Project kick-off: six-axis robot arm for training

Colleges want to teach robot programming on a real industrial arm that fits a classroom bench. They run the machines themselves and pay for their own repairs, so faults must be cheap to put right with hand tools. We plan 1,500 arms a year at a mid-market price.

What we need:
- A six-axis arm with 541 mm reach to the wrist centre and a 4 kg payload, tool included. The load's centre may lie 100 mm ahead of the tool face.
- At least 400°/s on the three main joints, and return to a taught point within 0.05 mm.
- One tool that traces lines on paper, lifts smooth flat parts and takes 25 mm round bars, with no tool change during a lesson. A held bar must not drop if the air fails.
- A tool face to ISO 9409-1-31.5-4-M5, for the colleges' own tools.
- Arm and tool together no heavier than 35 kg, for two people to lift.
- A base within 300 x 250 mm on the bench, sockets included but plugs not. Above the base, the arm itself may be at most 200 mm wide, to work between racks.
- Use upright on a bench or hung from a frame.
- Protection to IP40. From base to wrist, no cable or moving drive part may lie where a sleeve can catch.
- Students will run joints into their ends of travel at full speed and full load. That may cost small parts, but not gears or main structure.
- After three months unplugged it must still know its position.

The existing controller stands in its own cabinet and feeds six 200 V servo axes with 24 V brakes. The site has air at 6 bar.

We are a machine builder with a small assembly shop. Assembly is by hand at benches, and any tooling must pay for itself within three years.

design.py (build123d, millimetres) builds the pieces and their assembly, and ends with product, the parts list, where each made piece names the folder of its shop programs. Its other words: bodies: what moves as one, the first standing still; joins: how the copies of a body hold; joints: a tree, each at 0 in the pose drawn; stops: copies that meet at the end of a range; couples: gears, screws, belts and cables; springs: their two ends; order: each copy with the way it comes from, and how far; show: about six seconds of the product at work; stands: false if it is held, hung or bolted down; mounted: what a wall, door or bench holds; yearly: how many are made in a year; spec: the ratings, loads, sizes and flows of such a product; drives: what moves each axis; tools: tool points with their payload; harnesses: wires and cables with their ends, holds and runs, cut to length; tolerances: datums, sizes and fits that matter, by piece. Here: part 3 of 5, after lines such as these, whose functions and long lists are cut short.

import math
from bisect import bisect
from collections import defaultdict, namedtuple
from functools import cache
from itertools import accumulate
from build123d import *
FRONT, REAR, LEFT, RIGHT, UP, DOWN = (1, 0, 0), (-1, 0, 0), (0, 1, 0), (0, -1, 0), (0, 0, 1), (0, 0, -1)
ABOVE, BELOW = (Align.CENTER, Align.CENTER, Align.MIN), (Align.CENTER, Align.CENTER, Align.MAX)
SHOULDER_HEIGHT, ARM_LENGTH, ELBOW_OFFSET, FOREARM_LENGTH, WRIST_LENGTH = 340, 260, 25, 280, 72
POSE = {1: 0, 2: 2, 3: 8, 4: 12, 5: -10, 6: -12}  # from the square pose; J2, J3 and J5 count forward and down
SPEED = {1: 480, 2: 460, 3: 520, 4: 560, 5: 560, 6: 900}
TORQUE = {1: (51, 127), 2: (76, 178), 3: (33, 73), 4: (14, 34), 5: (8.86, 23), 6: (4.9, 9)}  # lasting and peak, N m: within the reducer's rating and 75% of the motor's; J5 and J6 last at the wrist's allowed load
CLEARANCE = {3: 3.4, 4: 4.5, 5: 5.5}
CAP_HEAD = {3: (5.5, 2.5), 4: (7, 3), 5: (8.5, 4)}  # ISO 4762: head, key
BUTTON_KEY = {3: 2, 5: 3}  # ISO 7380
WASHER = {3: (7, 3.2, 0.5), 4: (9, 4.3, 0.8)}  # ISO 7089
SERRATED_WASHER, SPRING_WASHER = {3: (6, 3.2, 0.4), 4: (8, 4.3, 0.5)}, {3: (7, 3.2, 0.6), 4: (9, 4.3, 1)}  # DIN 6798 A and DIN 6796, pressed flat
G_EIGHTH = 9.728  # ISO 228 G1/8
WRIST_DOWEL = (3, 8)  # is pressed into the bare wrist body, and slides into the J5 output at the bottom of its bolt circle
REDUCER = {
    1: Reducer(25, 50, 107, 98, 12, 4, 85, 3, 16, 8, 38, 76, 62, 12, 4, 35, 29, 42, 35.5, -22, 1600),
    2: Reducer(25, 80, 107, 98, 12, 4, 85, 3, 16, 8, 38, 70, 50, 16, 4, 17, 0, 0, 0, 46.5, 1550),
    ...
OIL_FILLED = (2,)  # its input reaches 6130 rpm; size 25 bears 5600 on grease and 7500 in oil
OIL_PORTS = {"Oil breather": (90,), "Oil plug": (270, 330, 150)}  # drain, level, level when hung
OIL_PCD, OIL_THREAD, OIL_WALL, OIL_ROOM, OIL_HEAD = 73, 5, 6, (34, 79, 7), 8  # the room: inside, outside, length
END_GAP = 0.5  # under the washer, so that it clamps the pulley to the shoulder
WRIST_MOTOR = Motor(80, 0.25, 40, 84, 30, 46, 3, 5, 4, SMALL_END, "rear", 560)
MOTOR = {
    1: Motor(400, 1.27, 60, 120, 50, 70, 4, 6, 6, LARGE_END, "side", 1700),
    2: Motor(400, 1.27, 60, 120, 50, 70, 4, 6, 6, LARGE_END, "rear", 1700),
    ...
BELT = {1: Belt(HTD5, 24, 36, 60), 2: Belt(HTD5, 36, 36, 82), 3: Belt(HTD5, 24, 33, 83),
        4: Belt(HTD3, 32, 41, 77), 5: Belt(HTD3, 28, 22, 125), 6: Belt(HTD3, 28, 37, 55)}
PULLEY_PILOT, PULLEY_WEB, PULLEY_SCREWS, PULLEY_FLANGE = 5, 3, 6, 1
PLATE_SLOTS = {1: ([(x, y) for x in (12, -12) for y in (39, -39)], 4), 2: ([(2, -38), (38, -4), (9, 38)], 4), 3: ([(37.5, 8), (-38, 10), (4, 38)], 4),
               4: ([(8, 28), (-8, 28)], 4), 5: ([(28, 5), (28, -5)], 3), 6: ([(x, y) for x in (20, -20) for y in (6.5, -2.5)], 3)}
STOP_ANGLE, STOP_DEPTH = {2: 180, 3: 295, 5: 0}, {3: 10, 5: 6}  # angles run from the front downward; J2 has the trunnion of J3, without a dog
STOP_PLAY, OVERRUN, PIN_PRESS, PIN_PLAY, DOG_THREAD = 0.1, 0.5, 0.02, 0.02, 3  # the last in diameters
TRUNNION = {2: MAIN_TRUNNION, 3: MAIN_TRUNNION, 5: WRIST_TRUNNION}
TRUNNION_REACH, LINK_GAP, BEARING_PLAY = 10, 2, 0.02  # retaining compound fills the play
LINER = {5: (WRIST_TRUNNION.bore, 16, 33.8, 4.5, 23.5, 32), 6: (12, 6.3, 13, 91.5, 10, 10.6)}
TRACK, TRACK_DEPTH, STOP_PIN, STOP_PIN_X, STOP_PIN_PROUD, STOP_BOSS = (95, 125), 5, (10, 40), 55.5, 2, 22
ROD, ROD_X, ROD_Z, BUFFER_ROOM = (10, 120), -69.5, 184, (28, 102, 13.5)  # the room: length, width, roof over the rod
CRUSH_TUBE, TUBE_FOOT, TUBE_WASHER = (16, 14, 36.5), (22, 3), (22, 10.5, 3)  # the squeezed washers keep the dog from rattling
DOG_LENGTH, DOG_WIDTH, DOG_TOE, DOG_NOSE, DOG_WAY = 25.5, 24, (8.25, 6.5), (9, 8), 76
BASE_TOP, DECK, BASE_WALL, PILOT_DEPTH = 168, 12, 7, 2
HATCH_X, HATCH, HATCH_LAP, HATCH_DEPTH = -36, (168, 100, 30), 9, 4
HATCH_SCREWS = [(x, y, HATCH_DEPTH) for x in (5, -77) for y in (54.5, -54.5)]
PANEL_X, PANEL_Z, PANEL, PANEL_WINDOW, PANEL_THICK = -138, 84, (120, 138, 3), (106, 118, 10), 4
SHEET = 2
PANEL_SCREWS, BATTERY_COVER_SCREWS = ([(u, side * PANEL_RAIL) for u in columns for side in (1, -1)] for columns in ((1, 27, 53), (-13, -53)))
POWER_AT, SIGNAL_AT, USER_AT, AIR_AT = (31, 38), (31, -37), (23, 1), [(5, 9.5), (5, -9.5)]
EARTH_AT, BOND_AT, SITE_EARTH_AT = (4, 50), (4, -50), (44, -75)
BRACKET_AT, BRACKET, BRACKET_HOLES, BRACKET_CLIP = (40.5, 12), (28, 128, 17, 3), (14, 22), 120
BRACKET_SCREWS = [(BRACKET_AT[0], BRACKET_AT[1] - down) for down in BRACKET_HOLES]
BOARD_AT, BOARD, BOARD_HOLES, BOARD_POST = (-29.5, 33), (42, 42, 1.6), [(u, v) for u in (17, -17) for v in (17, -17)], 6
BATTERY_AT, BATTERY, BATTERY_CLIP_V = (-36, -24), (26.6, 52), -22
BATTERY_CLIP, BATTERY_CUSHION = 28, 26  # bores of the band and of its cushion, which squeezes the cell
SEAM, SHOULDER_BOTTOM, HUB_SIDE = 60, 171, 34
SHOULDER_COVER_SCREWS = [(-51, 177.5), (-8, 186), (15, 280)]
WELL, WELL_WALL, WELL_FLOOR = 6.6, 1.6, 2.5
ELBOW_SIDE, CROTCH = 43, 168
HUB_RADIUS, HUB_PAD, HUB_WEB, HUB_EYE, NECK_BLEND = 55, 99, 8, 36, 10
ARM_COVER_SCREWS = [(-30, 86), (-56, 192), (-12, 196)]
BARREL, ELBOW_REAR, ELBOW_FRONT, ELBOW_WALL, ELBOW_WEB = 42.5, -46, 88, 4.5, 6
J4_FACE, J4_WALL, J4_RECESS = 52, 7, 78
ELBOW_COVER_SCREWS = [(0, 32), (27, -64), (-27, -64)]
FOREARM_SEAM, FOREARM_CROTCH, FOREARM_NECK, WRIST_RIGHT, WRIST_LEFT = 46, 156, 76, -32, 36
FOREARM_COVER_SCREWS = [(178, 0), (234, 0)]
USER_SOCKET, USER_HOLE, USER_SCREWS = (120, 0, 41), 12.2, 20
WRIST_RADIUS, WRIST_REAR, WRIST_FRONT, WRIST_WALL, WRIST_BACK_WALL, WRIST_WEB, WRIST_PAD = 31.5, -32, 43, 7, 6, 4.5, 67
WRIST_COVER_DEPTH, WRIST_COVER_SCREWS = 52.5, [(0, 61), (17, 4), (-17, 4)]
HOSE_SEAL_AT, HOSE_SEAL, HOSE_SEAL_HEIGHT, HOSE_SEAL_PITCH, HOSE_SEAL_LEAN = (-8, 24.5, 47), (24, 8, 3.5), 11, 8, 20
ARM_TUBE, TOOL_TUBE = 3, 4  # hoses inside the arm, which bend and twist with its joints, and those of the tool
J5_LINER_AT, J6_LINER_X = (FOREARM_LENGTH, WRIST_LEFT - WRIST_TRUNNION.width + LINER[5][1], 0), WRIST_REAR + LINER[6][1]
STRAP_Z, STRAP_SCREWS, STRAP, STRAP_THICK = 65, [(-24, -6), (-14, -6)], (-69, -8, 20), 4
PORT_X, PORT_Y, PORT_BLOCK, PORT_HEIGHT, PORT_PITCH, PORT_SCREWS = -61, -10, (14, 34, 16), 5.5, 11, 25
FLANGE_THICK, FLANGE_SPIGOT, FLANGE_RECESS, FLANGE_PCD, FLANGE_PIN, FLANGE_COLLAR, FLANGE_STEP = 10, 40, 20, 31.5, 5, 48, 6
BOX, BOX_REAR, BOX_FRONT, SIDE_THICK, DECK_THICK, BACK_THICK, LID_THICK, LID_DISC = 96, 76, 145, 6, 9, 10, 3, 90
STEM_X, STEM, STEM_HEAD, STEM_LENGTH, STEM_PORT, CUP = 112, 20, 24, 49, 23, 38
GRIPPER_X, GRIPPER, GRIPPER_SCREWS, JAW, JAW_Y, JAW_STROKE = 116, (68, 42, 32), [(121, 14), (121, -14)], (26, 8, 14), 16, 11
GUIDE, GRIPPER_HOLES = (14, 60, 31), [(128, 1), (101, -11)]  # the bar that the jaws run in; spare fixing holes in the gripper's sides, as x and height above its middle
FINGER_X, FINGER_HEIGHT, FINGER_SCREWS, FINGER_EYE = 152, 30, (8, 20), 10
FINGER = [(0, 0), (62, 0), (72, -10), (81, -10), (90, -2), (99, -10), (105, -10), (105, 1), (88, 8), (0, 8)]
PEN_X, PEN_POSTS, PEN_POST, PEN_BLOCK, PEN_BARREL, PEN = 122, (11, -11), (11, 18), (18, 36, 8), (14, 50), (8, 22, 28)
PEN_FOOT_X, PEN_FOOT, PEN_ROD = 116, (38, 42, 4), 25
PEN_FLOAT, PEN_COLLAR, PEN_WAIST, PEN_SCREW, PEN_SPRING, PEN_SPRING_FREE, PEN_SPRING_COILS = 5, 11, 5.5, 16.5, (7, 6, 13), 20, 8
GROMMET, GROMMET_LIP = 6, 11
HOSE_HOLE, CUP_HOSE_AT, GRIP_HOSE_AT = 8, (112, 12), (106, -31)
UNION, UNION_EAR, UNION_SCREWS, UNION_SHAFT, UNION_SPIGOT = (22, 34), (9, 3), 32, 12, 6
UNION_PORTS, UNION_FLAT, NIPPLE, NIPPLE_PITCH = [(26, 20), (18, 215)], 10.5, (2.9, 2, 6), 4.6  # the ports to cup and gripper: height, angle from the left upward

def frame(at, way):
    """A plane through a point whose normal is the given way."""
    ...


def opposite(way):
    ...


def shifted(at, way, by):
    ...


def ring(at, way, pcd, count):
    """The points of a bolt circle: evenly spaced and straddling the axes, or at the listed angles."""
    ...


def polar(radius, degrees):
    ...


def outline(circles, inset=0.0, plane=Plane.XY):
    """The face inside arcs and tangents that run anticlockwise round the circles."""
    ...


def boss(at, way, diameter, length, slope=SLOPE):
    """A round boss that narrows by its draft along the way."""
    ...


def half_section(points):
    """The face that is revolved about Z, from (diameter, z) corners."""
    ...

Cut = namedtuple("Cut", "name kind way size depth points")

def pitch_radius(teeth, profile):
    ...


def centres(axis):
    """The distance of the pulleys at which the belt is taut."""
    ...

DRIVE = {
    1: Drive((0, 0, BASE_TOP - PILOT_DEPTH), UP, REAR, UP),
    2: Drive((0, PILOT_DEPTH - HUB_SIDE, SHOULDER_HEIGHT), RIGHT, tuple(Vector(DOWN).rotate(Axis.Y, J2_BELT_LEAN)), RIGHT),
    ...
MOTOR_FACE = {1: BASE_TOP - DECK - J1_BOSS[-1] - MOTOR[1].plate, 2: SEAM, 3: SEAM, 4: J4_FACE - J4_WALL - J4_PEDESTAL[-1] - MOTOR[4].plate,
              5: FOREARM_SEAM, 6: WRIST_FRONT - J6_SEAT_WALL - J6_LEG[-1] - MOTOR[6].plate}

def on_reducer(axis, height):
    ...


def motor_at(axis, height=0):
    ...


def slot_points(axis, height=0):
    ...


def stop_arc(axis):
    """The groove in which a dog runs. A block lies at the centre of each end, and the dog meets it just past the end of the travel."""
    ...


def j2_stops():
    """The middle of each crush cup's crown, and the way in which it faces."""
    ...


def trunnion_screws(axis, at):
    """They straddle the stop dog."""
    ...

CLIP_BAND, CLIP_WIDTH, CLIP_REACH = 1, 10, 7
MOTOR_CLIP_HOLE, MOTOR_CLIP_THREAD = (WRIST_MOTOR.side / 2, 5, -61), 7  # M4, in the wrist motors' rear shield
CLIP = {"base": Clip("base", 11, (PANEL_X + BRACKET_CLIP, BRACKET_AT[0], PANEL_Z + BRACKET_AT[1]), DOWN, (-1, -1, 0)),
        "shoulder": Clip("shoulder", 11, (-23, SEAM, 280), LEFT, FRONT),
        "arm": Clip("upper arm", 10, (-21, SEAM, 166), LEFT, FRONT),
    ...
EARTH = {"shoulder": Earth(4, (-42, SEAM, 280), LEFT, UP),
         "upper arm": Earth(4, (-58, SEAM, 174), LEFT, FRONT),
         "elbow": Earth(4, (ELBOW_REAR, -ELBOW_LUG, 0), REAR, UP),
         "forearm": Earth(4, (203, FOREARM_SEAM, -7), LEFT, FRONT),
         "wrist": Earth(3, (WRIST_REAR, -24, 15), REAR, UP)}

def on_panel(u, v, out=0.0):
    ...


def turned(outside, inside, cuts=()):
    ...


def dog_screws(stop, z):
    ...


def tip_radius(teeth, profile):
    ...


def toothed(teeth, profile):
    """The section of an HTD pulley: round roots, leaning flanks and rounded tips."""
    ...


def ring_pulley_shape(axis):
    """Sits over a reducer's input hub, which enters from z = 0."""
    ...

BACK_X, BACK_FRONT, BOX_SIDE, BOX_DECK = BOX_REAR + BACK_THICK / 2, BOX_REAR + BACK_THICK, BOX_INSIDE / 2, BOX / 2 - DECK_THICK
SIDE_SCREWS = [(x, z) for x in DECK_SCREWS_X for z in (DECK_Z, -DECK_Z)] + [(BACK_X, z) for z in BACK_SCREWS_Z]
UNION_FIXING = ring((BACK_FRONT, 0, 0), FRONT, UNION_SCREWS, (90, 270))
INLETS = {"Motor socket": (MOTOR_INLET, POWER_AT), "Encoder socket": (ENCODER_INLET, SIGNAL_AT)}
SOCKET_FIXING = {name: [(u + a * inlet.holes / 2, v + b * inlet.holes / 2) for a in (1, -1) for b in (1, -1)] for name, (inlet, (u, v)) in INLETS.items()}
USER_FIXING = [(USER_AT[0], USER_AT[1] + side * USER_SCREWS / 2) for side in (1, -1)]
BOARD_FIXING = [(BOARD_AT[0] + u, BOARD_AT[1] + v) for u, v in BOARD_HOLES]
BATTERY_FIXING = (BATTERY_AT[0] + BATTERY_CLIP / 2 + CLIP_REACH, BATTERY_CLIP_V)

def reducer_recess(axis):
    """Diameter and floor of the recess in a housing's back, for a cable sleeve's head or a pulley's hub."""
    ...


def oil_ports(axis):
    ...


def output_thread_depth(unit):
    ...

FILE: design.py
@cache
def make_reducer_housing(axis):
    unit = REDUCER[axis]
    back, room, bore, recess = unit.seat + unit.thick, unit.seat + 0.3, unit.shaft + 0.4, reducer_recess(axis)
    outside = [(unit.body - 1, unit.end), (unit.body - 0.02, unit.end - 0.5), (unit.body - 0.02, back), (unit.flange, back), (unit.flange, unit.seat),
               (unit.body - 0.02, unit.seat), (unit.body - 0.02, unit.nose + 0.5), (unit.body - 1, unit.nose)]
    inside = ([(recess[0], unit.end), recess, (bore, recess[1])] if recess else [(bore, unit.end)]) + [(bore, room), (unit.out + 0.4, room), (unit.out + 0.4, unit.nose)]
    with BuildPart() as housing:
        add(turned(outside, inside, [Cut("flange holes", "drill", UP, CLEARANCE[unit.screw], unit.thick, ring((0, 0, back), UP, unit.pcd, unit.count))]))
        if axis in OIL_FILLED:
            with BuildSketch(Plane.XY.offset(unit.end - OIL_WALL)):
                Circle(OIL_ROOM[1] / 2)
                Circle(OIL_ROOM[0] / 2, mode=Mode.SUBTRACT)
            extrude(amount=-OIL_ROOM[2], mode=Mode.SUBTRACT)
            with Locations(*oil_ports(axis)):
                Hole(OIL_THREAD / 2, OIL_WALL)
    return housing.part


@cache
def make_oil_plug(vented=False):
    """Its head includes the captive sealing ring."""
    head = 5 if vented else 3.5
    with BuildPart() as stopper:
        Cylinder(OIL_THREAD / 2, OIL_WALL - 1, align=BELOW)
        Cylinder(OIL_HEAD / 2, head, align=ABOVE)
        with BuildSketch(Plane.XY.offset(head)):
            RegularPolygon(1.5, 6, major_radius=False)
        extrude(amount=-2, mode=Mode.SUBTRACT)
        if vented:
            Hole(0.75)
    return stopper.part


@cache
def make_reducer_output(axis):
    unit = REDUCER[axis]
    outside = [(unit.out - 0.02, unit.seat), (unit.out - 0.02, 0.4), (unit.out - 0.8, 0)]
    inside = [(unit.shaft + 0.4, unit.seat), (unit.shaft + 0.4, 0)]
    dowel = [Cut("dowel", "seat", DOWN, WRIST_DOWEL[0] + PIN_PLAY, WRIST_DOWEL[1] / 2 + END_GAP, [(0, -unit.out_pcd / 2, 0)])] * (axis == 5)
    return turned(outside, inside, [Cut("threads", "drill", DOWN, unit.out_screw, output_thread_depth(unit), ring((0, 0, 0), UP, unit.out_pcd, unit.out_count)), *dowel])


HUB_THREAD = 5.6


@cache
def make_reducer_input(axis):
    unit = REDUCER[axis]
    if not unit.bore:
        return keyed_shaft(MOTOR[axis].end, 1, unit.tip)
    if unit.tip < 0:
        outside, way = [(unit.shaft, unit.end - 6), (unit.shaft, -0.3), (unit.hub - 0.02, -0.3), (unit.hub - 0.02, unit.tip + 0.4), (unit.hub - 0.8, unit.tip)], DOWN
    else:
        outside, way = [(unit.hub - 0.8, unit.tip), (unit.hub - 0.02, unit.tip - 0.4), (unit.hub - 0.02, unit.end + 0.2), (unit.shaft, unit.end + 0.2), (unit.shaft, 2)], UP
    return turned(outside, [(unit.bore, outside[0][1]), (unit.bore, outside[-1][1])], [Cut("threads", "drill", way, 3, HUB_THREAD, ring((0, 0, unit.tip), UP, unit.hub_pcd, PULLEY_SCREWS))])


def key_seat(end, tip):
    """The floor of the keyway in a shaft along Z."""
    return Plane((end.d / 2 - end.seat, 0, tip - end.length / 2), UP, FRONT)


def keyed_shaft(end, start, tip):
    (thread, depth), step = end.screw, tip - end.length
    with BuildPart() as shaft:
        revolve(half_section([(0, start), (end.shoulder, start), (end.shoulder, step), (end.d - 0.01, step), (end.d - 0.01, tip - 0.4), (end.d - 0.8, tip),
                              (thread, tip), (thread, tip - depth), (0, tip - depth)]), Axis.Z)
        with BuildSketch(key_seat(end, tip)):
            SlotOverall(end.key_length, end.key)
        extrude(amount=end.seat, mode=Mode.SUBTRACT)
    return shaft.part


@cache
def make_key(end):
    with BuildPart() as key:  # DIN 6885 A
        with BuildSketch():
            SlotOverall(end.key_length, end.key)
        extrude(amount=end.key)
    return key.part


def motor_sockets(motor):
    """The mouths of the power and the encoder socket, the way out, the way along the pins, and the section that carries each."""
    if motor.outlet == "rear":
        return [((0, side * motor.side * 0.28, -motor.length - 0.5), DOWN, FRONT, "encoder") for side in (1, -1)]
    return [((0, motor.side / 2 + 0.5, along - motor.length), LEFT, FRONT, owner) for along, owner in ((34, "brake"), (13, "encoder"))]


# The sections of a motor's case, from and to as shares of its length, with their shares of its mass
MOTOR_SECTIONS = {"servo motor": (0, 0.55, 0.56), "brake": (0.55, 0.8, 0.23), "encoder": (0.8, 1, 0.04)}
ROTOR_END, AIR_GAP = 0.9, 0.4


def rotor_discs(motor, gap=0.0):
    """Magnets, brake disc and code disc."""
    discs = [(0.5, motor.flange + 4, 0.55 * motor.length - motor.flange - 8), (0.6, 0.65 * motor.length, 3), (0.45, 0.84 * motor.length, 1)]
    return [boss((0, 0, gap - start), DOWN, share * motor.side + 2 * gap, length + 2 * gap, 0) for share, start, length in discs]


@cache
def make_motor_section(motor, section):
    """Stator, brake or encoder of the square case; the mounting face is z = 0."""
    start, end, _ = MOTOR_SECTIONS[section]
    with BuildPart() as case:
        with BuildSketch(Plane.XY.offset(-start * motor.length)):
            RectangleRounded(motor.side, motor.side, motor.side / 8)
        extrude(amount=(start - end) * motor.length)
        with BuildSketch(Plane.XY.offset(-motor.flange)):  # room for the screws
            with PolarLocations(motor.pcd / 2 + 5, 4, 45):
                SlotCenterToCenter(10, CAP_HEAD[motor.screw][0] + 4)
        extrude(amount=-motor.length, mode=Mode.SUBTRACT)
        if not start:
            Cylinder(motor.pilot / 2, 2.5, align=ABOVE)
            with PolarLocations(motor.pcd / 2, 4, 45):
                Hole(CLEARANCE[motor.screw] / 2, motor.flange)
        Cylinder(motor.end.shoulder / 2 + 0.1, 2 * ROTOR_END * motor.length + AIR_GAP, mode=Mode.SUBTRACT)
        add(rotor_discs(motor, AIR_GAP), mode=Mode.SUBTRACT)
        if (motor, section) == (WRIST_MOTOR, "brake"):
            with Locations(frame(MOTOR_CLIP_HOLE, FRONT)):
                Hole(2, MOTOR_CLIP_THREAD)
        for at, out, _, owner in motor_sockets(motor):
            if owner == section:
                with Locations(frame(at, out)):
                    Box(13, 9, 4, align=BELOW)
    return case.part


@cache
def make_rotor(motor):
    with BuildPart() as rotor:
        add(keyed_shaft(motor.end, -ROTOR_END * motor.length, motor.end.at + motor.end.length))
        add(rotor_discs(motor))
    return rotor.part


@cache
def make_keyed_pulley(teeth, profile, end, flanged=True):
    """Its hub seats on the shaft's shoulder at z = 0, and the end washer lies in a recess."""
    tip, middle, floor = tip_radius(teeth, profile), profile.offset - end.at, end.length + END_GAP
    with BuildPart() as pulley:
        Cylinder(end.hub / 2, middle, align=ABOVE)
        extrude(Plane.XY.offset(middle - profile.face / 2) * toothed(teeth, profile), amount=profile.face, dir=UP)
        if flanged:
            with Locations(*[(0, 0, middle + side * (profile.face + PULLEY_FLANGE) / 2) for side in (1, -1)]):
                Cylinder(tip + profile.pitch / 2, PULLEY_FLANGE)
        Hole(end.d / 2)
        with Locations((0, 0, floor)):
            Cylinder(end.washer[0] / 2 + 0.5, profile.face, align=ABOVE, mode=Mode.SUBTRACT)
        Box(end.d / 2 - end.seat + end.key + 0.2, end.key, middle + profile.face, align=(Align.MIN, Align.CENTER, Align.MIN), mode=Mode.SUBTRACT)
    return pulley.part


def belt_geometry(axis):
    """Pitch radii of the driven and the driving pulley, the lean of the runs, and their length."""
    belt = BELT[axis]
    r1, r2 = pitch_radius(belt.driven, belt.profile), pitch_radius(belt.driver, belt.profile)
    lean = math.asin((r1 - r2) / centres(axis))
    return r1, r2, lean, centres(axis) * math.cos(lean)


@cache
def make_belt(axis):
    """Round the driven pulley at the origin and the motor's on +X; the first tooth lies where the upper run begins."""
    profile, apart, (r1, r2, lean, run) = BELT[axis].profile, centres(axis), belt_geometry(axis)

    def point(s, h):
        s %= BELT[axis].teeth * profile.pitch
        for x, r, start, length, straight in ((0, r1, math.pi / 2 - lean, run, True), (apart, r2, math.pi / 2 - lean, r2 * (math.pi - 2 * lean), False),
                                              (apart, r2, lean - math.pi / 2, run, True), (0, r1, lean - math.pi / 2, math.inf, False)):
            if s < length:
                angle, along = (start, s) if straight else (start - s / r, 0)
                return x + (r + h) * math.cos(angle) + along * math.sin(angle), (r + h) * math.sin(angle) - along * math.cos(angle), 0
            s -= length

    radius, height, rounding = profile.tooth
    rise = height - radius - rounding
    half, slant = math.sqrt((radius + rounding) ** 2 - rise ** 2), math.degrees(math.asin(rise / (radius + rounding)))
    root = [(half - u, rounding + v) for u, v in (polar(rounding, angle) for angle in (slant, -45, -90))]
    tooth, edges = [*((-u, v) for u, v in root[::-1]), (0, height), *root, (profile.pitch - half, 0)], []
    for k in range(BELT[axis].teeth):
        spots = [point(k * profile.pitch + u, -profile.land - v) for u, v in tooth]
        edges += [*(Edge.make_three_point_arc(*spots[i:i + 3]) for i in (0, 2, 4)), Edge.make_line(*spots[6:])]
    inside = Wire(edges)
    with BuildPart() as belt:
        extrude(Face(outline([(0, 0, r1), (apart, 0, r2)], -profile.back).outer_wire(), [inside]).translate((0, 0, -profile.width / 2)), amount=profile.width, dir=UP)
    return belt.part


@cache
def make_tube(outside, inside, length):
    with BuildPart() as tube:
        Cylinder(outside / 2, length, align=ABOVE)
        if inside:
            Hole(inside / 2)
    return tube.part


def make_inner_ring(t):
    return make_tube((t.journal + t.outside) / 2 - 0.2, t.journal, t.width)


def make_outer_ring(t):
    return make_tube(t.outside, (t.journal + t.outside) / 2 + 0.2, t.width)


@cache
def make_cap_screw(thread, length):
    head, key = CAP_HEAD[thread]
    with BuildPart() as screw:
        Cylinder(thread / 2, length, align=BELOW)
        Cylinder(head / 2, thread, align=ABOVE)
        with BuildSketch(Plane.XY.offset(thread)):
            RegularPolygon(key / 2, 6, major_radius=False)
        extrude(amount=-thread / 2, mode=Mode.SUBTRACT)
    return screw.part


@cache
def make_button_screw(thread, length):
    head = [(d * thread, z * thread) for d, z in ((1, 0), (1.9, 0), (1.9, 0.08), (1.6, 0.37), (0.95, 0.55), (0, 0.55))]  # ISO 7380
    with BuildPart() as screw:
        revolve(half_section([(0, -length), (thread, -length), *head]), Axis.Z)
        with BuildSketch(Plane.XY.offset(head[-1][1])):
            RegularPolygon(BUTTON_KEY[thread] / 2, 6, major_radius=False)
        extrude(amount=-0.37 * thread, mode=Mode.SUBTRACT)
    return screw.part


STUD = {3: 4, 4: 6}


@cache
def make_standoff(thread, length):
    """A hexagon on z = 0 with a stud below and a thread in its top."""
    with BuildPart() as post:
        with BuildSketch():
            RegularPolygon(CAP_HEAD[thread][0] / 2, 6, major_radius=False, rotation=30)
        extrude(amount=length)
        Cylinder(thread / 2, STUD[thread], align=BELOW)
        with Locations((0, 0, length)):
            Hole(thread / 2, min(length - 1, 10))
    return post.part


@cache
def make_cable_clip(bundle):
    """A cushioned P-clip: the tab lies on z = 0 round its screw, the loop beside it on +X."""
    with BuildPart() as clip:
        with BuildSketch(Plane.XZ):
            with Locations((-5, 0)):
                Rectangle(5 + CLIP_REACH + bundle / 2, 2, align=Align.MIN)
            with Locations((CLIP_REACH + bundle / 2, CLIP_BAND + bundle / 2)):
                Circle(CLIP_BAND + bundle / 2)
                Circle(bundle / 2, mode=Mode.SUBTRACT)
        extrude(amount=CLIP_WIDTH / 2, both=True)
        Hole(CLEARANCE[4] / 2, 3)
    return clip.part

SOCKET_DEPTH, USER_DEPTH, BULKHEAD_DEPTH, FITTING_LENGTH, SHORT_FITTING = 10, 8, 12, 15, 11


def contact_spots(inlet):
    """Numbered from the outer ring inward."""
    return [polar(radius, 90 + k * 360 / count) for count, radius in inlet.rings for k in range(count)]


@cache
def make_base_socket(inlet):
    """The flange seats on z = 0. The plug's ring locks on three bayonet studs, and the pins stand back in the barrel."""
    mouth, well = inlet.thick + inlet.length, 9
    with BuildPart() as socket:
        with BuildSketch():
            RectangleRounded(inlet.side, inlet.side, 3)
            with GridLocations(inlet.holes, inlet.holes, 2, 2):
                Circle(1.6, mode=Mode.SUBTRACT)
        extrude(amount=inlet.thick)
        Cylinder(inlet.rear / 2, SOCKET_DEPTH, align=BELOW)
        Cylinder(inlet.barrel / 2, mouth, align=ABOVE)
        with PolarLocations(inlet.barrel / 2, 3, 90):
            with Locations((0, 0, mouth - 3)):
                Cylinder(1, 3, rotation=(0, 90, 0))
        with Locations((0, 0, mouth)):
            Hole(inlet.barrel / 2 - 1.6, well)
        with BuildSketch(Plane.XY.offset(mouth - well)):
            with Locations(*contact_spots(inlet)):
                Circle(0.5)
        extrude(amount=well - 3)
    return socket.part


@cache
def make_encoder_battery():
    with BuildPart() as pack:
        Cylinder(BATTERY[0] / 2, BATTERY[1])  # IEC size C, 26.2 across, in a sleeve
        fillet(pack.edges().filter_by(GeomType.CIRCLE), 1.5)
    return pack.part


@cache
def make_user_socket():
    with BuildPart() as socket:
        with BuildSketch():
            add(outline([(0, 0, 8), (USER_SCREWS / 2, 0, 3.5), (0, 0, 8), (-USER_SCREWS / 2, 0, 3.5)]))
            with GridLocations(USER_SCREWS, 0, 2, 1):
                Circle(CLEARANCE[3] / 2, mode=Mode.SUBTRACT)
        extrude(amount=SHEET)
        Cylinder(USER_HOLE / 2 - 0.2, USER_DEPTH, align=BELOW)
        with Locations((0, 0, SHEET)):
            Hole(4.5, 6)
    return socket.part


@cache
def make_hose_grommet():
    outside = [(GROMMET_LIP - 1, 1.5), (GROMMET_LIP, 0), (HOSE_HOLE, 0), (HOSE_HOLE, -GROMMET), (GROMMET_LIP - 1.5, -GROMMET), (HOSE_HOLE - 1, -GROMMET - 1.5)]
    return turned(outside, [(4, 1.5), (4, -GROMMET - 1.5)])


@cache
def make_hose_seal():
    with BuildPart() as seal:
        with BuildSketch():
            RectangleRounded(*HOSE_SEAL)
        extrude(amount=HOSE_SEAL_HEIGHT)
        with Locations(*[Pos(side * HOSE_SEAL_PITCH / 2, 0, HOSE_SEAL_HEIGHT / 2) * Rot(0, -HOSE_SEAL_LEAN, 0) for side in (1, -1)]):
            Hole(ARM_TUBE / 2 - 0.05)  # grips the hose
    return seal.part


def union_ports():
    """The mouths of the body's ports, facing outward."""
    return [Plane((*polar(UNION_FLAT, angle), height), UP, (*polar(1, angle), 0)) for height, angle in UNION_PORTS]


@cache
def make_union_body():
    with BuildPart() as body:
        Cylinder(UNION[0] / 2, UNION[1], align=ABOVE)
        with BuildSketch():
            SlotCenterToCenter(UNION_SCREWS, UNION_EAR[0], rotation=90)
            with GridLocations(0, UNION_SCREWS, 1, 2):
                Circle(CLEARANCE[3] / 2, mode=Mode.SUBTRACT)
        extrude(amount=UNION_EAR[1])
        Hole(UNION_SHAFT / 2 + 0.03, UNION[1] - 2)
        with Locations(*union_ports()):
            Cylinder(5, 1, align=ABOVE, mode=Mode.SUBTRACT)
            Hole(2.5, UNION_FLAT / 2 + 1)
    return body.part


@cache
def make_union_shaft():
    """In the body's frame. Each nipple leads to a groove under one port; the spigot is serrated."""
    shoulder = J6_LINER_X + LINER[6][3] - BACK_FRONT
    face, spigot, top = shoulder - UNION_SPIGOT, LINER[6][4] + 0.08, UNION[1] - 2.2
    with BuildPart() as shaft:
        revolve(half_section([(0, top), (UNION_SHAFT, top), (UNION_SHAFT, shoulder), (spigot, shoulder), (spigot, face + 0.5), (spigot - 1, face), (0, face)]), Axis.Z)
        for (height, _), way in zip(UNION_PORTS, (FRONT, REAR)):
            at = shifted((0, 0, height), way, NIPPLE_PITCH / 2)
            add(boss((*at[:2], face), DOWN, NIPPLE[0], NIPPLE[2], 0))
            add(Pos(0, 0, height - 1.5) * make_tube(UNION_SHAFT + 1, UNION_SHAFT - 3, 3), mode=Mode.SUBTRACT)
            add(boss(shifted(at, UP, 1.5), DOWN, NIPPLE[1], height - face + 2 * NIPPLE[2], 0), mode=Mode.SUBTRACT)
            add(boss(at, way, NIPPLE[1] + 0.5, UNION_SHAFT / 2, 0), mode=Mode.SUBTRACT)
    return shaft.part


@cache
def make_bulkhead_fitting():
    return turned([(10, 12), (10, 4), (15, 4), (15, 0), (12, 0), (12, -BULKHEAD_DEPTH)], [(TOOL_TUBE + 0.1, 12), (TOOL_TUBE + 0.1, 0), (ARM_TUBE + 0.1, 0), (ARM_TUBE + 0.1, -BULKHEAD_DEPTH)])


@cache
def make_panel_nut():
    with BuildPart() as nut:
        with BuildSketch():
            RegularPolygon(7.5, 6, major_radius=False)
            Circle(6, mode=Mode.SUBTRACT)
        extrude(amount=3)
    return nut.part


@cache
def make_push_in_fitting(tube=TOOL_TUBE, length=FITTING_LENGTH):
    return turned([(8.5, length), (8.5, length - 1.5), (6.5, length - 1.5), (6.5, length - 3), (9.5, length - 3), (9.5, 0), (5, 0), (5, -4)],
                  [(tube + 0.1, length), (tube + 0.1, length / 5), (2.5, length / 5), (2.5, -4)])


@cache
def make_suction_cup():
    outside = [(CUP - 1, 20), (CUP, 19), (CUP - 9, 14.5), (CUP, 11.5), (CUP, 9.5), (28, 6), (28, 0), (G_EIGHTH, 0), (G_EIGHTH, -7)]
    return turned(outside, [(CUP - 3, 20), (CUP - 13, 14.5), (CUP - 4, 10.5), (20, 6), (4, 6), (4, -7)])


GRIPPER_Z = -(BOX + GRIPPER[2]) / 2
GRIPPER_FRONT, GRIPPER_PORT, JAW_ROOT = GRIPPER_X + GRIPPER[0] / 2, (GRIPPER_X - GRIPPER[0] / 2, 10, GRIPPER_Z - 6), 8
PINION, PINION_LENGTH, PINION_AT = 6, 12, (GRIPPER_FRONT - JAW_ROOT - 0.1, 0, GRIPPER_Z)


@cache
def make_gripper_guide():
    with BuildPart() as bar:
        with Locations((GRIPPER_FRONT - GUIDE[0] / 2, 0, GRIPPER_Z)):
            Box(*GUIDE)
        chamfer(bar.edges().filter_by(Axis.X), 1)
        with Locations((GRIPPER_FRONT - JAW_ROOT / 2, 0, GRIPPER_Z)):  # way of the jaws
            Box(JAW_ROOT + 0.2, 2 * (JAW_Y + JAW_STROKE) + 0.2, JAW[2] + 0.1, mode=Mode.SUBTRACT)
        with Locations((GRIPPER_FRONT - JAW_ROOT, 0, GRIPPER_Z)):
            Box(8.2, 2 * (JAW_Y + JAW_STROKE) + 0.2, JAW[2] + 6.1, mode=Mode.SUBTRACT)
        add(boss(PINION_AT, REAR, PINION + 0.05, PINION_LENGTH, 0), mode=Mode.SUBTRACT)
    return bar.part


@cache
def make_gripper_body():
    with BuildPart() as case:
        with Locations((GRIPPER_X - GUIDE[0] / 2, 0, GRIPPER_Z)):
            Box(GRIPPER[0] - GUIDE[0], *GRIPPER[1:])
        chamfer(case.edges().filter_by(Axis.X), 1.5)
        with Locations(*[frame((x, way[1] * GRIPPER[1] / 2, GRIPPER_Z + z), way) for way in (LEFT, RIGHT) for x, z in GRIPPER_HOLES]):
            Hole(2.5, 4)
        with Locations(*[(GRIPPER_X - GUIDE[0] / 2, side * GRIPPER[1] / 2, GRIPPER_Z + z) for side in (1, -1) for z in (7, -5)]):  # switch grooves
            Box(GRIPPER[0] - GUIDE[0], 6, 4, mode=Mode.SUBTRACT)
        with Locations(*[(x, y, GRIPPER_Z) for x, y in GRIPPER_SCREWS]):
            Hole(CLEARANCE[4] / 2)
        add(boss(PINION_AT, REAR, PINION + 0.05, PINION_LENGTH, 0), mode=Mode.SUBTRACT)
        with Locations(frame(GRIPPER_PORT, REAR)):
            Hole(2.5, 6)
    return case.part


@cache
def make_gripper_jaw():
    """Its outer side lies on y = 0 and it leaves the gripper at x = 0."""
    with BuildPart() as jaw:
        with Locations((-JAW_ROOT, 0, 0)):
            Box(JAW[0] + JAW_ROOT, *JAW[1:], align=(Align.MIN, Align.MAX, Align.CENTER))
            Box(4, JAW[1], JAW[2] + 6, align=(Align.MIN, Align.MAX, Align.CENTER))
        with Locations((-JAW_ROOT, 0, PINION / 2 + 0.1)):  # its rack
            Box(4, JAW_Y + JAW_STROKE + 4, 4, align=(Align.MAX, Align.MAX, Align.MIN))
        with Locations(*[frame((FINGER_X - GRIPPER_FRONT + x, 0, 0), LEFT) for x in FINGER_SCREWS]):
            Hole(2)
    return jaw.part


@cache
def make_pen():
    """A marker insert: z = 0 lies in the barrel's mouth, and the shank slides in its bore."""
    shank, waist = PEN[0] - 0.1, -PEN_SCREW - 1.5
    return turned([(1, PEN[2]), (4, PEN[2] - 5), (4, PEN[2] - 11), (7, PEN[2] - 11), (PEN_COLLAR, 3), (PEN_COLLAR, 0), (shank, 0), (shank, waist + PEN_FLOAT + 3.5),
                   (PEN_WAIST, waist + PEN_FLOAT + 3.5), (PEN_WAIST, waist), (shank, waist), (shank, -PEN[1])], [])


# ================================ Places, bodies and order of assembly ================================

LINK = {"base": Rot(0, 0, -90)}
LINK["shoulder"] = LINK["base"] * Rot(0, 0, POSE[1])
LINK["upper arm"] = LINK["shoulder"] * Pos(0, 0, SHOULDER_HEIGHT) * Rot(0, POSE[2], 0)
LINK["elbow"] = LINK["upper arm"] * Pos(0, 0, ARM_LENGTH) * Rot(0, POSE[3], 0) * Pos(0, 0, ELBOW_OFFSET)
LINK["forearm"] = LINK["elbow"] * Rot(POSE[4], 0, 0)
LINK["wrist"] = LINK["forearm"] * Pos(FOREARM_LENGTH, 0, 0) * Rot(0, POSE[5], 0)
LINK["tool"] = LINK["wrist"] * Rot(POSE[6], 0, 0)
CHAIN = list(LINK)  # axis n turns CHAIN[n] on CHAIN[n - 1]

PLACES, BODIES, MOTOR_COPY, JOINS, ORDER, COUPLES, DRIVES = defaultdict(list), defaultdict(list, base=[]), {}, [], [], [], []


def point(link, at):
    return [round(v, 3) for v in (LINK[link] * Pos(*at)).position]


def direction(link, way):
    return [round(v, 6) for v in (LINK[link] * Pos(*way)).position - LINK[link].position]


def place(piece, link, where=Plane.XY, body=None):
    """Sets a copy of the piece on a plane of a link, and gives its name."""
    PLACES[piece].append(LINK[link] * where.location)
    name = f"{piece}-{len(PLACES[piece])}"
    BODIES[body or link].append(name)
    return name


def put(steps, copies, link=None, way=None, travel=60):
    steps.append({"put": copies, "from": direction(link, way), "travel": travel} if link else {"put": copies})
    return copies


def fit(steps, piece, link, points, way, travel=40, body=None):
    """Copies that stand along the way at the points, and come from that way."""
    return put(steps, [place(piece, link, frame(at, way), body) for at in points], link, way, travel)


def put_group(steps, name, group, link, way, travel):
    steps.append({"group": name, "steps": group})
    put(steps, ["@" + name], link, way, travel)


LOCKED = ", thread lock"  # medium strength; none on the covers, which it would crack, nor on panel screws; earth screws have locking washers


def cap(thread, length):
    return f"Cap screw M{thread}x{length}{LOCKED}"


def turned_by(plane, degrees):
    return Plane(plane.location * Rot(0, 0, degrees))


def belt_plane(axis):
    drive = DRIVE[axis]
    return Plane(shifted(motor_at(axis, BELT[axis].profile.offset), drive.toward, -centres(axis)), drive.toward, drive.shaft)


def driven_plane(axis, height):
    """On the reducer's axis, with x in the groove that the belt's first tooth fills."""
    return Plane(on_reducer(axis, height), turned_by(belt_plane(axis), 90 - math.degrees(belt_geometry(axis)[2])).x_dir, DRIVE[axis].way)


def seen_from(link, axis, height):
    """A point on a reducer's axis, in the frame of either link that it joins."""
    return tuple((LINK[link].inverse() * LINK[CHAIN[axis - 1]] * Pos(*on_reducer(axis, height))).position)


def reducer_copies(axis):
    """Housing, output and input. At J1 and J4 the output disc stands still and the housing turns."""
    holder, moved = CHAIN[axis - 1], CHAIN[axis]
    inverted = REDUCER[axis].tip < 0
    copies = [place(f"J{axis} reducer {part}", link, frame(seen_from(link, axis, 0), DRIVE[axis].way)) for part, link in zip(("housing", "output"), (moved, holder) if inverted else (holder, moved))]
    copies.append(place(f"J{axis} reducer input", holder, driven_plane(axis, 0), f"J{axis} input"))
    ratio = REDUCER[axis].ratio + 1 if inverted else -REDUCER[axis].ratio
    COUPLES.append({"follows": f"J{axis} input", "drive": f"J{axis}", "ratio": ratio, "between": [copies[2], copies[not inverted]], "unit": True})
    return copies


REDUCER_SCREW_LENGTH = {1: 16, 2: 16, 3: 12, 4: 12, 5: 10, 6: 10}


def flange_screws(steps, axis, from_output_side):
    unit, way = REDUCER[axis], opposite(DRIVE[axis].way) if from_output_side else DRIVE[axis].way
    link = CHAIN[axis - (unit.tip > 0)]
    at = seen_from(link, axis, unit.seat + unit.thick * (not from_output_side))
    fit(steps, cap(unit.screw, REDUCER_SCREW_LENGTH[axis]), link, ring(at, way, unit.pcd, unit.count), way)


def output_screws(axis, web, travel):
    unit, way = REDUCER[axis], opposite(DRIVE[axis].way)
    link = CHAIN[axis - (unit.tip < 0)]
    fit(ORDER, cap(unit.out_screw, REDUCER_SCREW_LENGTH[axis]), link, ring(seen_from(link, axis, -web), way, unit.out_pcd, unit.out_count), way, travel)


def fit_ring_pulley(steps, axis, piece, travel):
    unit, link, body = REDUCER[axis], CHAIN[axis - 1], f"J{axis} input"
    sense = 1 if unit.tip > 0 else -1
    seat = driven_plane(axis, unit.tip - sense * PULLEY_PILOT)
    seat = Plane(seat.origin, seat.x_dir, seat.z_dir * sense)
    way = tuple(round(v) for v in seat.z_dir)
    pulley = put(steps, [place(piece, link, seat, body)], link, way, travel)[0]
    fit(steps, "Button screw M3x8" + LOCKED, link, [tuple(seat.from_local_coords(p)) for p in ring_pulley_shape(axis)[2][0].points], way, travel, body)
    return pulley


def fit_keyed_pulley(steps, piece, axis, plane, body):
    """The plane lies in the middle of the belt, with x toward the key."""
    link, end, way = CHAIN[axis - 1], MOTOR[axis].end, DRIVE[axis].shaft
    seat = plane.offset(end.at - BELT[axis].profile.offset)
    put(steps, [place(f"Key {end.key}x{end.key_length}", link, Plane(seat.location * key_seat(end, end.length).location), body)], link, tuple(plane.x_dir), end.seat + 0.5)
    pulley = put(steps, [place(piece, link, seat, body)], link, way, 30)[0]
    fit(steps, f"End washer M{end.screw[0]}", link, [shifted(seat.origin, way, end.length + END_GAP)], way, body=body)
    fit(steps, "Button screw M{}x{}".format(*end.screw) + LOCKED, link, [shifted(seat.origin, way, end.length + END_GAP + end.washer[2])], way, body=body)
    return pulley


def fit_motor(steps, axis, name, travel):
    """Motor, pulley and plate are built on the bench, and the endless belt is hung on the pulley. As the unit goes in, the slack belt slides sideways onto the reducer's pulley, which has no flange."""
    motor, belt, link, shaft, rotor = MOTOR[axis], BELT[axis], CHAIN[axis - 1], DRIVE[axis].shaft, f"J{axis} rotor"
    plane, group = frame(motor_at(axis), shaft), []
    case = MOTOR_COPY[axis] = {section: place(f"{name} {section}", link, case_plane(axis)) for section in MOTOR_SECTIONS}
    pair = [case["servo motor"], place(f"{name} rotor", link, Plane(plane.origin, pulley_plane(axis).x_dir, shaft), rotor)]
    put(group, [*case.values(), pair[1]])
    put(group, [place(f"J{axis} motor plate", link, plane)], link, shaft, 40)
    fit(group, cap(motor.screw, 2 * motor.flange), link, ring(motor_at(axis, -motor.flange), shaft, motor.pcd, 4), opposite(shaft), motor.length + 10)
    driver = fit_keyed_pulley(group, f"Pulley {belt.profile.pitch}M {belt.driver}T", axis, pulley_plane(axis), rotor)
    put_group(steps, f"J{axis} motor unit", group, link, opposite(shaft) if axis in (1, 4, 6) else shaft, travel)
    band = place(f"J{axis} belt", link, belt_plane(axis))
    (steps if axis == 6 else group).append({"put": [band], "in_place": "threaded"})
    DRIVES.append({"joint": f"J{axis}", "by": pair, "rated": TORQUE[axis][0], "peak": TORQUE[axis][1], "speed": SPEED[axis], "brake": True})
    return driver, band


def tighten_belt(steps, axis, driven, driver, band, travel):
    """The plate is drawn back in its slots with a spring balance, and screwed down."""
    link, shaft, screw = CHAIN[axis - 1], DRIVE[axis].shaft, PLATE_SLOTS[axis][1]
    way, height = (opposite(shaft), 0) if axis in (1, 4) else (shaft, WRIST_FRONT - MOTOR_FACE[6] if axis == 6 else MOTOR[axis].plate)
    fit(steps, f"Washer M{screw}", link, slot_points(axis, height), way, travel)
    fit(steps, cap(screw, 2 * MOTOR[axis].plate + 4), link, [shifted(p, way, WASHER[screw][2]) for p in slot_points(axis, height)], way, travel)
    COUPLES.append({"follows": f"J{axis} rotor", "drive": f"J{axis} input", "between": [driver, driven], "belt": band})


def fit_drive(axis, name, driven, travel):
    tighten_belt(ORDER, axis, driven, *fit_motor(ORDER, axis, name, travel), travel)


def case_plane(axis):
    """The J5 motor is turned, so that the harness passes beside its plugs."""
    return turned_by(frame(motor_at(axis), DRIVE[axis].shaft), -90 * (axis == 5))


def pulley_plane(axis):
    """In the middle of the motor's pulley, with x in a groove that a tooth of the belt fills."""
    _, radius, lean, run = belt_geometry(axis)
    plane = turned_by(belt_plane(axis), 90 - math.degrees(lean + -run % BELT[axis].profile.pitch / radius))
    return Plane(motor_at(axis, BELT[axis].profile.offset), plane.x_dir, plane.z_dir)


def fit_flange_drive(steps):
    """J6 is built into the wrist body on the bench. The motor comes from the rear; before it is pushed home, the belt is hung on its pulley
    through the open reducer seat. The reducer's pulley then enters the slack belt from the front, in sight through the bearing seat."""
    driver, band = fit_motor(steps, 6, "Wrist", 110)
    unit = []
    put(unit, reducer_copies(6))
    pulley = fit_ring_pulley(unit, 6, f"Ring pulley {BELT[6].driven}T", 30)
    put_group(steps, "J6 reducer unit", unit, "wrist", FRONT, 40)
    flange_screws(steps, 6, True)
    tighten_belt(steps, 6, pulley, driver, band, 40)


def fit_groove_ends(steps, axis, casting, left):
    (radius, _, *ends), link = stop_arc(axis), CHAIN[axis]
    floor, piece = (0, left - STOP_DEPTH[axis], -ELBOW_OFFSET * (axis == 3)), f"J{axis} crush block"
    copies = [place(piece, link, turned_by(frame(at, LEFT), angle)) for angle, at in zip(ends, ring(floor, LEFT, 2 * radius, tuple(ends)))]
    JOINS.extend([copy, casting, "glue"] for copy in put(steps, copies, link, LEFT, 40))


def fit_pitch_joint(axis, piece, size, left, web):
    """The link goes between the cheeks; the reducer comes from the right, its output screws, the bearing and the trunnion from the left."""
    fork, link, trunnion, (x, _, z), group = CHAIN[axis - 1], CHAIN[axis], TRUNNION[axis], DRIVE[axis].at, []
    casting = put(group, [place(piece, link)])[0]
    if axis in STOP_DEPTH:
        fit_groove_ends(group, axis, casting, left)
    if axis == 5:  # the dowel goes in while an anvil still reaches the web through the bearing seat
        JOINS.append([*fit(group, "Wrist dowel", link, [(0, DRIVE[5].at[1] + WRIST_DOWEL[1] / 2, -REDUCER[5].out_pcd / 2)], RIGHT), casting, "press"])
        fit_flange_drive(group)
    put_group(ORDER, f"{link} unit", group, fork, FRONT if axis == 5 else UP, 160)
    unit = []
    put(unit, reducer_copies(axis))
    if axis in OIL_FILLED:
        for stopper, angles in OIL_PORTS.items():
            fit(unit, stopper, fork, ring(on_reducer(axis, REDUCER[axis].end), RIGHT, OIL_PCD, angles), RIGHT)
    if REDUCER[axis].bore:
        pulley = fit_ring_pulley(unit, axis, f"Ring pulley {BELT[axis].driven}T", 30)
    else:
        pulley = fit_keyed_pulley(unit, f"Plain pulley {BELT[axis].profile.pitch}M {BELT[axis].driven}T", axis, Plane(belt_plane(axis).origin, driven_plane(axis, 0).x_dir, RIGHT), f"J{axis} input")
    put_group(ORDER, f"J{axis} reducer unit", unit, fork, RIGHT, 60)
    flange_screws(ORDER, axis, False)
    output_screws(axis, web, 110)
    seat = frame((x, left - trunnion.width, z), LEFT)
    rings = put(ORDER, [place(f"{size} bearing outer ring", fork, seat, link), place(f"{size} bearing inner ring", fork, seat)], fork, LEFT)
    JOINS.append([rings[0], casting, "glue"])
    land, journal = (x, left + TRUNNION_REACH, z), []
    flange = turned_by(frame(land, RIGHT), -STOP_ANGLE[axis])
    pin = [place(f"{size} trunnion", fork, flange)]
    if axis in STOP_DEPTH:
        put(journal, pin)
        put(journal, [place(f"J{axis} stop dog", fork, flange)], fork, RIGHT)
        fit(journal, cap(trunnion.screw, {4: 16, 3: 10}[trunnion.screw]), fork, [tuple(flange.from_local_coords(p)) for p in dog_screws(trunnion.stop, -trunnion.thick)], LEFT)
        put_group(ORDER, f"J{axis} trunnion unit", journal, fork, LEFT, 60)
    else:
        put(ORDER, pin, fork, LEFT)
    fit(ORDER, cap(trunnion.screw, trunnion.thick + 7), fork, trunnion_screws(axis, shifted(land, LEFT, trunnion.thick)), LEFT)
    return pulley


def fit_shoulder_stops(steps, casting):
    """Dog, tubes and washers are squeezed into their room from below, and the rod is pressed through them. The cups of J2 are set in their seats."""
    buffer = []
    put(buffer, [place("J1 stop dog", "shoulder")])
    for way in (RIGHT, LEFT):
        foot = shifted((ROD_X, 0, ROD_Z), way, DOG_WIDTH / 2 + CRUSH_TUBE[2])
        put(buffer, [place("J1 crush tube", "shoulder", frame(foot, opposite(way)))], "shoulder", way, 40)
        fit(buffer, "Buffer washer", "shoulder", [foot], way)
    put_group(steps, "J1 buffer", buffer, "shoulder", DOWN, 50)
    JOINS.append([*fit(steps, "Buffer rod", "shoulder", [(ROD_X, ROD[1] / 2, ROD_Z)], RIGHT, ROD[1] + 10), casting, "press"])
    for crown, way in j2_stops():
        JOINS.append([*put(steps, [place("J2 crush cup", "shoulder", frame(crown, opposite(way)))], "shoulder", way, 90), casting, "glue"])


def fit_roll_joint(axis, piece, web, travel):
    """The reducer is screwed to the link that it turns, on the bench; its output is then screwed from inside the link before."""
    holder, link, way, group = CHAIN[axis - 1], CHAIN[axis], DRIVE[axis].way, []
    casting = place(piece, link)
    housing = put(group, reducer_copies(axis))[0]
    sleeve = put(group, [place(f"J{axis} cable sleeve", holder, frame(on_reducer(axis, REDUCER[axis].end), opposite(way)), link)], holder, way, 80)[0]
    JOINS.append([sleeve, housing, "snap"])
    put(group, [casting], holder, way)
    flange_screws(group, axis, True)
    if axis == 1:
        fit_shoulder_stops(group, casting)
    put_group(ORDER, f"{link} unit", group, holder, way, 70)
    output_screws(axis, web, travel)
    return fit_ring_pulley(ORDER, axis, f"Ring pulley {BELT[axis].driven}T", travel)


put(ORDER, [place("Base", "base")])
JOINS.append([*fit(ORDER, "Stop pin", "base", [(STOP_PIN_X, 0, BASE_TOP + STOP_PIN_PROUD - STOP_PIN[1])], UP, 50), "Base-1", "press"])
fit_drive(1, "J1", fit_roll_joint(1, "Shoulder", DECK - PILOT_DEPTH, 180), 170)
fit_drive(2, "J2", fit_pitch_joint(2, "Upper arm", "Main", HUB_SIDE, HUB_WEB), 135)
fit_drive(3, "J3", fit_pitch_joint(3, "Elbow housing", "Main", ELBOW_SIDE, ELBOW_WEB), 115)
fit_drive(4, "J4", fit_roll_joint(4, "Forearm", J4_WALL, 110), 100)
fit_drive(5, "Wrist", fit_pitch_joint(5, "Wrist body", "Wrist", WRIST_LEFT, WRIST_WEB), 100)

# Flange, liners and air ports
fit(ORDER, "Tool flange", "tool", [DRIVE[6].at], FRONT)
output_screws(6, FLANGE_THICK / 2, 30)
JOINS.append([*put(ORDER, [place("J5 cable sleeve", "forearm", frame(J5_LINER_AT, RIGHT))], "forearm", LEFT, 40), "Wrist trunnion-1", "snap"])
JOINS.append([*put(ORDER, [place("J6 cable sleeve", "wrist", frame((J6_LINER_X, 0, 0), REAR))], "wrist", FRONT, 115), "Wrist body-1", "snap"])
JOINS.append([*fit(ORDER, "Hose seal", "wrist", [HOSE_SEAL_AT], UP), "Wrist body-1", "glue"])
put(ORDER, [place("Port strap", "wrist", Plane.XY.offset(STRAP_Z))], "wrist", UP)
fit(ORDER, cap(3, 10), "wrist", [(x, y, STRAP_Z + STRAP_THICK) for x, y in STRAP_SCREWS], UP)
PORT_Z, port_unit = STRAP_Z + STRAP_THICK + PORT_HEIGHT, []
put(port_unit, [place("Port block", "wrist", frame((PORT_X, PORT_Y, STRAP_Z + STRAP_THICK), UP))])
PORT_FITTINGS = {}
for way, piece in ((FRONT, "Arm hose fitting"), (REAR, "Nickel push-in fitting")):
    PORT_FITTINGS[way] = fit(port_unit, piece, "wrist", [(PORT_X + way[0] * PORT_BLOCK[0] / 2, PORT_Y + side * PORT_PITCH / 2, PORT_Z) for side in (1, -1)], way)
put_group(ORDER, "air ports", port_unit, "wrist", UP, 30)
fit(ORDER, cap(3, 20), "wrist", [(PORT_X, PORT_Y + side * PORT_SCREWS / 2, STRAP_Z + STRAP_THICK + PORT_BLOCK[2]) for side in (1, -1)], UP)


def fit_earth_screw(steps, link, thread, at, way):
    """A serrated washer bites into the bare metal, and a conical spring washer keeps the screw tight. The wire's lug lies under the plain washer"""
    for piece, sizes in (("Serrated washer", SERRATED_WASHER), ("Washer", WASHER), ("Spring washer", SPRING_WASHER)):
        fit(steps, f"{piece} M{thread}", link, [at], way)
        at = shifted(at, way, sizes[thread][2])
    return fit(steps, f"Earth screw M{thread}", link, [at], way)[0]


# Connector plate with the sockets
panel_unit = []
put(panel_unit, [place("Connector plate", "base", frame(on_panel(0, 0, PANEL_THICK), FRONT))])
for name, (inlet, at) in INLETS.items():
    fit(panel_unit, name, "base", [on_panel(*at, PANEL_THICK)], REAR)
    fit(panel_unit, "Button screw M3x6", "base", [on_panel(u, v, PANEL_THICK + inlet.thick) for u, v in SOCKET_FIXING[name]], REAR)
put(panel_unit, [place("User socket", "base", Plane(on_panel(*USER_AT, PANEL_THICK), UP, REAR))], "base", REAR, 40)
fit(panel_unit, "Button screw M3x6", "base", [on_panel(u, v, PANEL_THICK + SHEET) for u, v in USER_FIXING], REAR)
fit(panel_unit, "Bulkhead fitting", "base", [on_panel(u, v, PANEL_THICK) for u, v in AIR_AT], REAR)
fit(panel_unit, "Panel nut", "base", [on_panel(u, v) for u, v in AIR_AT], FRONT)
put(panel_unit, [place("Base cable bracket", "base", Plane(on_panel(*BRACKET_AT), UP, FRONT))], "base", FRONT)
fit(panel_unit, "Button screw M3x6", "base", [on_panel(u, v, -BRACKET[3]) for u, v in BRACKET_SCREWS], FRONT, 140)
EARTH_SCREW = {name: fit_earth_screw(steps, "base", 4, on_panel(*at), way)
               for name, steps, at, way in (("cable", panel_unit, EARTH_AT, FRONT), ("base", panel_unit, BOND_AT, FRONT), ("site", ORDER, SITE_EARTH_AT, REAR))}
put_group(ORDER, "connector plate unit", panel_unit, "base", REAR, 140)  # it comes with the harness on it, and is screwed down once that is drawn in
fit(ORDER, "Button screw M3x10", "base", [on_panel(u, v, PANEL_THICK) for u, v in PANEL_SCREWS], REAR)

# Battery cover with cell and board
cover_unit, battery_unit = [], []
put(cover_unit, [place("Battery cover", "base", frame(on_panel(0, 0, PANEL_THICK), FRONT))])
BATTERY_OUT = -CLIP_BAND - BATTERY_CLIP / 2
put(battery_unit, [place("Battery clip", "base", Plane(on_panel(*BATTERY_FIXING), RIGHT, FRONT)),
                   place("Battery clip cushion", "base", frame(on_panel(BATTERY_AT[0], BATTERY_CLIP_V - CLIP_WIDTH / 2, BATTERY_OUT), UP))])
fit(battery_unit, "Encoder battery", "base", [on_panel(*BATTERY_AT, BATTERY_OUT)], DOWN)
JOINS.append(["Battery clip cushion-1", "Encoder battery-1", "clamp"])
put_group(cover_unit, "battery in its clip", battery_unit, "base", FRONT, 40)
fit(cover_unit, "Cap screw M4x6", "base", [on_panel(*BATTERY_FIXING, -SHEET)], FRONT)
fit(cover_unit, f"Standoff M3x{BOARD_POST}", "base", [on_panel(u, v) for u, v in BOARD_FIXING], FRONT)
fit(cover_unit, "Battery board", "base", [on_panel(*BOARD_AT, -BOARD_POST)], FRONT)
fit(cover_unit, "Button screw M3x6", "base", [on_panel(u, v, -BOARD_POST - BOARD[2]) for u, v in BOARD_FIXING], FRONT)

# Earth screws and cable clips: they are closed on the harness as it is laid, not before
EARTH_SCREW |= {link: fit_earth_screw(ORDER, link, *earth[:3]) for link, earth in EARTH.items()}
CLIPS = {}
for hold, (link, bundle, at, way, loop) in CLIP.items():
    seat = Plane(at, loop, way)
    clip = put(ORDER, [place(f"Cable clip {bundle}", link, seat)], link, REAR if link == "wrist" else way, 50 if link == "wrist" else 110)[0]
    LAST_CLIP_SCREW = fit(ORDER, cap(4, 8), link, [shifted(at, way, 2)], way, 110)[0]
    CLIPS[hold] = {"by": clip, "at": point(link, seat.from_local_coords((CLIP_REACH + bundle / 2, 0, CLIP_BAND + bundle / 2))), "along": direction(link, seat.y_dir)}

# After the harness: the battery, the forearm's socket, and the covers
put_group(ORDER, "battery cover unit", cover_unit, "base", REAR, 60)
fit(ORDER, "Button screw M3x10", "base", [on_panel(u, v, PANEL_THICK) for u, v in BATTERY_COVER_SCREWS], REAR)
fit(ORDER, "User socket", "forearm", [USER_SOCKET], UP)
fit(ORDER, "Button screw M3x8", "forearm", ring(shifted(USER_SOCKET, UP, SHEET), UP, USER_SCREWS, (0, 180)), UP)
put(ORDER, [place("Bottom plate", "base", frame((HATCH_X, 0, HATCH_DEPTH), DOWN))], "base", DOWN)
fit(ORDER, "Button screw M3x8", "base", [shifted(p, DOWN, SHEET) for p in HATCH_SCREWS], DOWN)
for piece, link, seat, screws in (
        ("Right shoulder cover", "shoulder", Plane.XZ.offset(SEAM), SHOULDER_COVER_SCREWS),
        ("Left shoulder cover", "shoulder", Plane((0, SEAM, 0), REAR, LEFT), [(-x, z) for x, z in SHOULDER_COVER_SCREWS]),
        ("Right arm cover", "upper arm", Plane.XZ.offset(SEAM), ARM_COVER_SCREWS),
        ("Left arm cover", "upper arm", Plane((0, SEAM, 0), REAR, LEFT), [(-x, z) for x, z in ARM_COVER_SCREWS]),
        ("Elbow cover", "elbow", Plane((ELBOW_REAR, 0, 0), RIGHT, REAR), ELBOW_COVER_SCREWS),
        ("Forearm cover", "forearm", frame((0, -FOREARM_SEAM, 0), RIGHT), FOREARM_COVER_SCREWS),
        ("Forearm cover", "forearm", frame((0, FOREARM_SEAM, 0), LEFT), FOREARM_COVER_SCREWS),
        ("Wrist cover", "wrist", Plane((WRIST_REAR, 0, 0), RIGHT, REAR), WRIST_COVER_SCREWS)):
    way = tuple(round(v) for v in seat.z_dir)
    put(ORDER, [place(piece, link, seat)], link, way, 40)
    if link == "wrist":  # it comes up between the forearm's cheeks
        ORDER[-1] = {"put": ORDER[-1]["put"], "path": [direction(link, (-31.7, 0, 0)), direction("forearm", (0, 0, -130))]}
    fit(ORDER, "Button screw M3x8", link, [tuple(seat.from_local_coords((u, v, WELL_FLOOR))) for u, v in screws], way, 60)

# Teaching tool: the plates are dressed on the bench, then built up round the back plate
back_unit = []
put(back_unit, [place("Back plate", "tool")])
fit(back_unit, "Tool pin", "tool", ring((WRIST_LENGTH + 5, 0, 0), FRONT, FLANGE_PCD, (0,)), REAR)
JOINS.append(["Tool pin-1", "Back plate-1", "press"])
put_group(ORDER, "tool back", back_unit, "tool", FRONT, 40)
fit(ORDER, cap(5, 20), "tool", ring((BACK_FRONT, 0, 0), FRONT, FLANGE_PCD, 4), FRONT)
UNION_PLANE, union_unit = frame((BACK_FRONT, 0, 0), FRONT), []

put(union_unit, [place("Rotary union body", "tool", UNION_PLANE), place("Rotary union shaft", "wrist", UNION_PLANE)])
UNION_MOUTHS = [Plane(UNION_PLANE.location * mouth.location) for mouth in union_ports()]
UNION_FITTINGS = [put(union_unit, [place("Push-in fitting", "tool", mouth)], "tool", tuple(mouth.z_dir), 20)[0] for mouth in UNION_MOUTHS]
put_group(ORDER, "rotary union", union_unit, "tool", FRONT, 50)  # its two feed hoses go through the sleeve ahead of it
JOINS.append(["Rotary union shaft-1", "J6 cable sleeve-1", "press"])
fit(ORDER, cap(3, 10), "tool", [shifted(at, FRONT, UNION_EAR[1]) for at in UNION_FIXING], FRONT)

pen_unit, pen_head = [], []
PEN_POST_Y = BOX / 2 + PEN_FOOT[2]
PEN_BLOCK_Y = PEN_POST_Y + PEN_POST[1] + PEN_ROD
PEN_MOUTH = (PEN_X, -PEN_BLOCK_Y - PEN_BLOCK[2] - PEN_BARREL[1], 0)
PEN_SEATS = [shifted(PEN_MOUTH, LEFT, PEN[1] + length) for length in (PEN_SPRING[2], 0)]
put(pen_unit, [place("Pen plate", "tool")])
fit(pen_unit, "Pen foot", "tool", [(PEN_FOOT_X, -BOX / 2, 0)], RIGHT)
fit(pen_unit, "Pen post", "tool", [(PEN_X, -PEN_POST_Y, z) for z in PEN_POSTS], RIGHT)
fit(pen_unit, cap(4, 16), "tool", [(PEN_X, -BOX_SIDE, z) for z in PEN_POSTS], LEFT)
fit(pen_unit, f"Standoff M4x{PEN_ROD}", "tool", [(PEN_X, -PEN_POST_Y - PEN_POST[1], z) for z in PEN_POSTS], RIGHT)
put(pen_head, [place("Pen block", "tool", frame((PEN_X, -PEN_BLOCK_Y, 0), RIGHT))])
fit(pen_head, "Pen barrel", "tool", [(PEN_X, -PEN_BLOCK_Y - PEN_BLOCK[2], 0)], RIGHT)
fit(pen_head, cap(4, 16), "tool", [(PEN_X, -PEN_BLOCK_Y, 0)], LEFT)
fit(pen_head, "Pen spring", "tool", PEN_SEATS[:1], RIGHT)
fit(pen_head, "Pen", "tool", [PEN_MOUTH], RIGHT, body="pen")
PEN_STOP = fit(pen_head, "Button screw M3x4" + LOCKED, "tool", [(PEN_X - PEN_BARREL[0] / 2, PEN_MOUTH[1] + PEN_SCREW, 0)], REAR)[0]
put_group(ORDER, "pen side", pen_unit, "tool", RIGHT, 40)
fit(ORDER, cap(4, 12), "tool", [(x, -BOX / 2, z) for x, z in SIDE_SCREWS[4:]], RIGHT)
put_group(ORDER, "pen head", pen_head, "tool", RIGHT, 40)
fit(ORDER, cap(4, 16), "tool", [(PEN_X, -PEN_BLOCK_Y - PEN_BLOCK[2], z) for z in PEN_POSTS], RIGHT, 100)

cup_unit, grip_unit = [], []
STEM_FITTING = (STEM_X, STEM / 2 - 2, BOX / 2 + STEM_PORT)
put(cup_unit, [place("Top plate", "tool")])
fit(cup_unit, "Cup stem", "tool", [(STEM_X, 0, BOX / 2)], UP)
fit(cup_unit, cap(5, 20), "tool", [(STEM_X, 0, BOX_DECK)], DOWN)
fit(cup_unit, "Suction cup", "tool", [(STEM_X, 0, BOX / 2 + STEM_LENGTH)], UP)
CUP_FITTING = fit(cup_unit, "Brass push-in fitting", "tool", [STEM_FITTING], LEFT)[0]
put_group(ORDER, "cup side", cup_unit, "tool", UP, 40)

JAWS = (("left jaw", 1, UP), ("right jaw", -1, DOWN))
put(grip_unit, [place("Gripper body", "tool"), place("Gripper guide", "tool"), place("Gripper pinion", "tool", frame(PINION_AT, REAR), "pinion"),
                *[place(f"Gripper {body}", "tool", frame((GRIPPER_FRONT, side * JAW_Y, GRIPPER_Z), up), body) for body, side, up in JAWS]])
put(grip_unit, [place("Gripper plate", "tool")], "tool", UP)
fit(grip_unit, cap(4, 40), "tool", [(x, y, GRIPPER_Z - GRIPPER[2] / 2) for x, y in GRIPPER_SCREWS], DOWN, 50)
GRIP_FITTING = fit(grip_unit, "Push-in fitting", "tool", [GRIPPER_PORT], REAR)[0]
for body, side, up in JAWS:
    put(grip_unit, [place("Finger", "tool", frame((FINGER_X, side * JAW_Y, GRIPPER_Z), up), body)], "tool", (0, side, 0))
    fit(grip_unit, cap(4, 16), "tool", [(FINGER_X + x, side * (JAW_Y + FINGER[-1][1]), GRIPPER_Z) for x in FINGER_SCREWS], (0, side, 0), body=body)
put_group(ORDER, "gripper side", grip_unit, "tool", DOWN, 40)
fit(ORDER, cap(4, 12), "tool", [(x, -BOX / 2, z) for x, z in SIDE_SCREWS[:4]], RIGHT)
put(ORDER, [place("Hose plate", "tool")], "tool", LEFT)
fit(ORDER, cap(4, 12), "tool", [(x, BOX / 2, z) for x, z in SIDE_SCREWS], LEFT)
GROMMETS = []
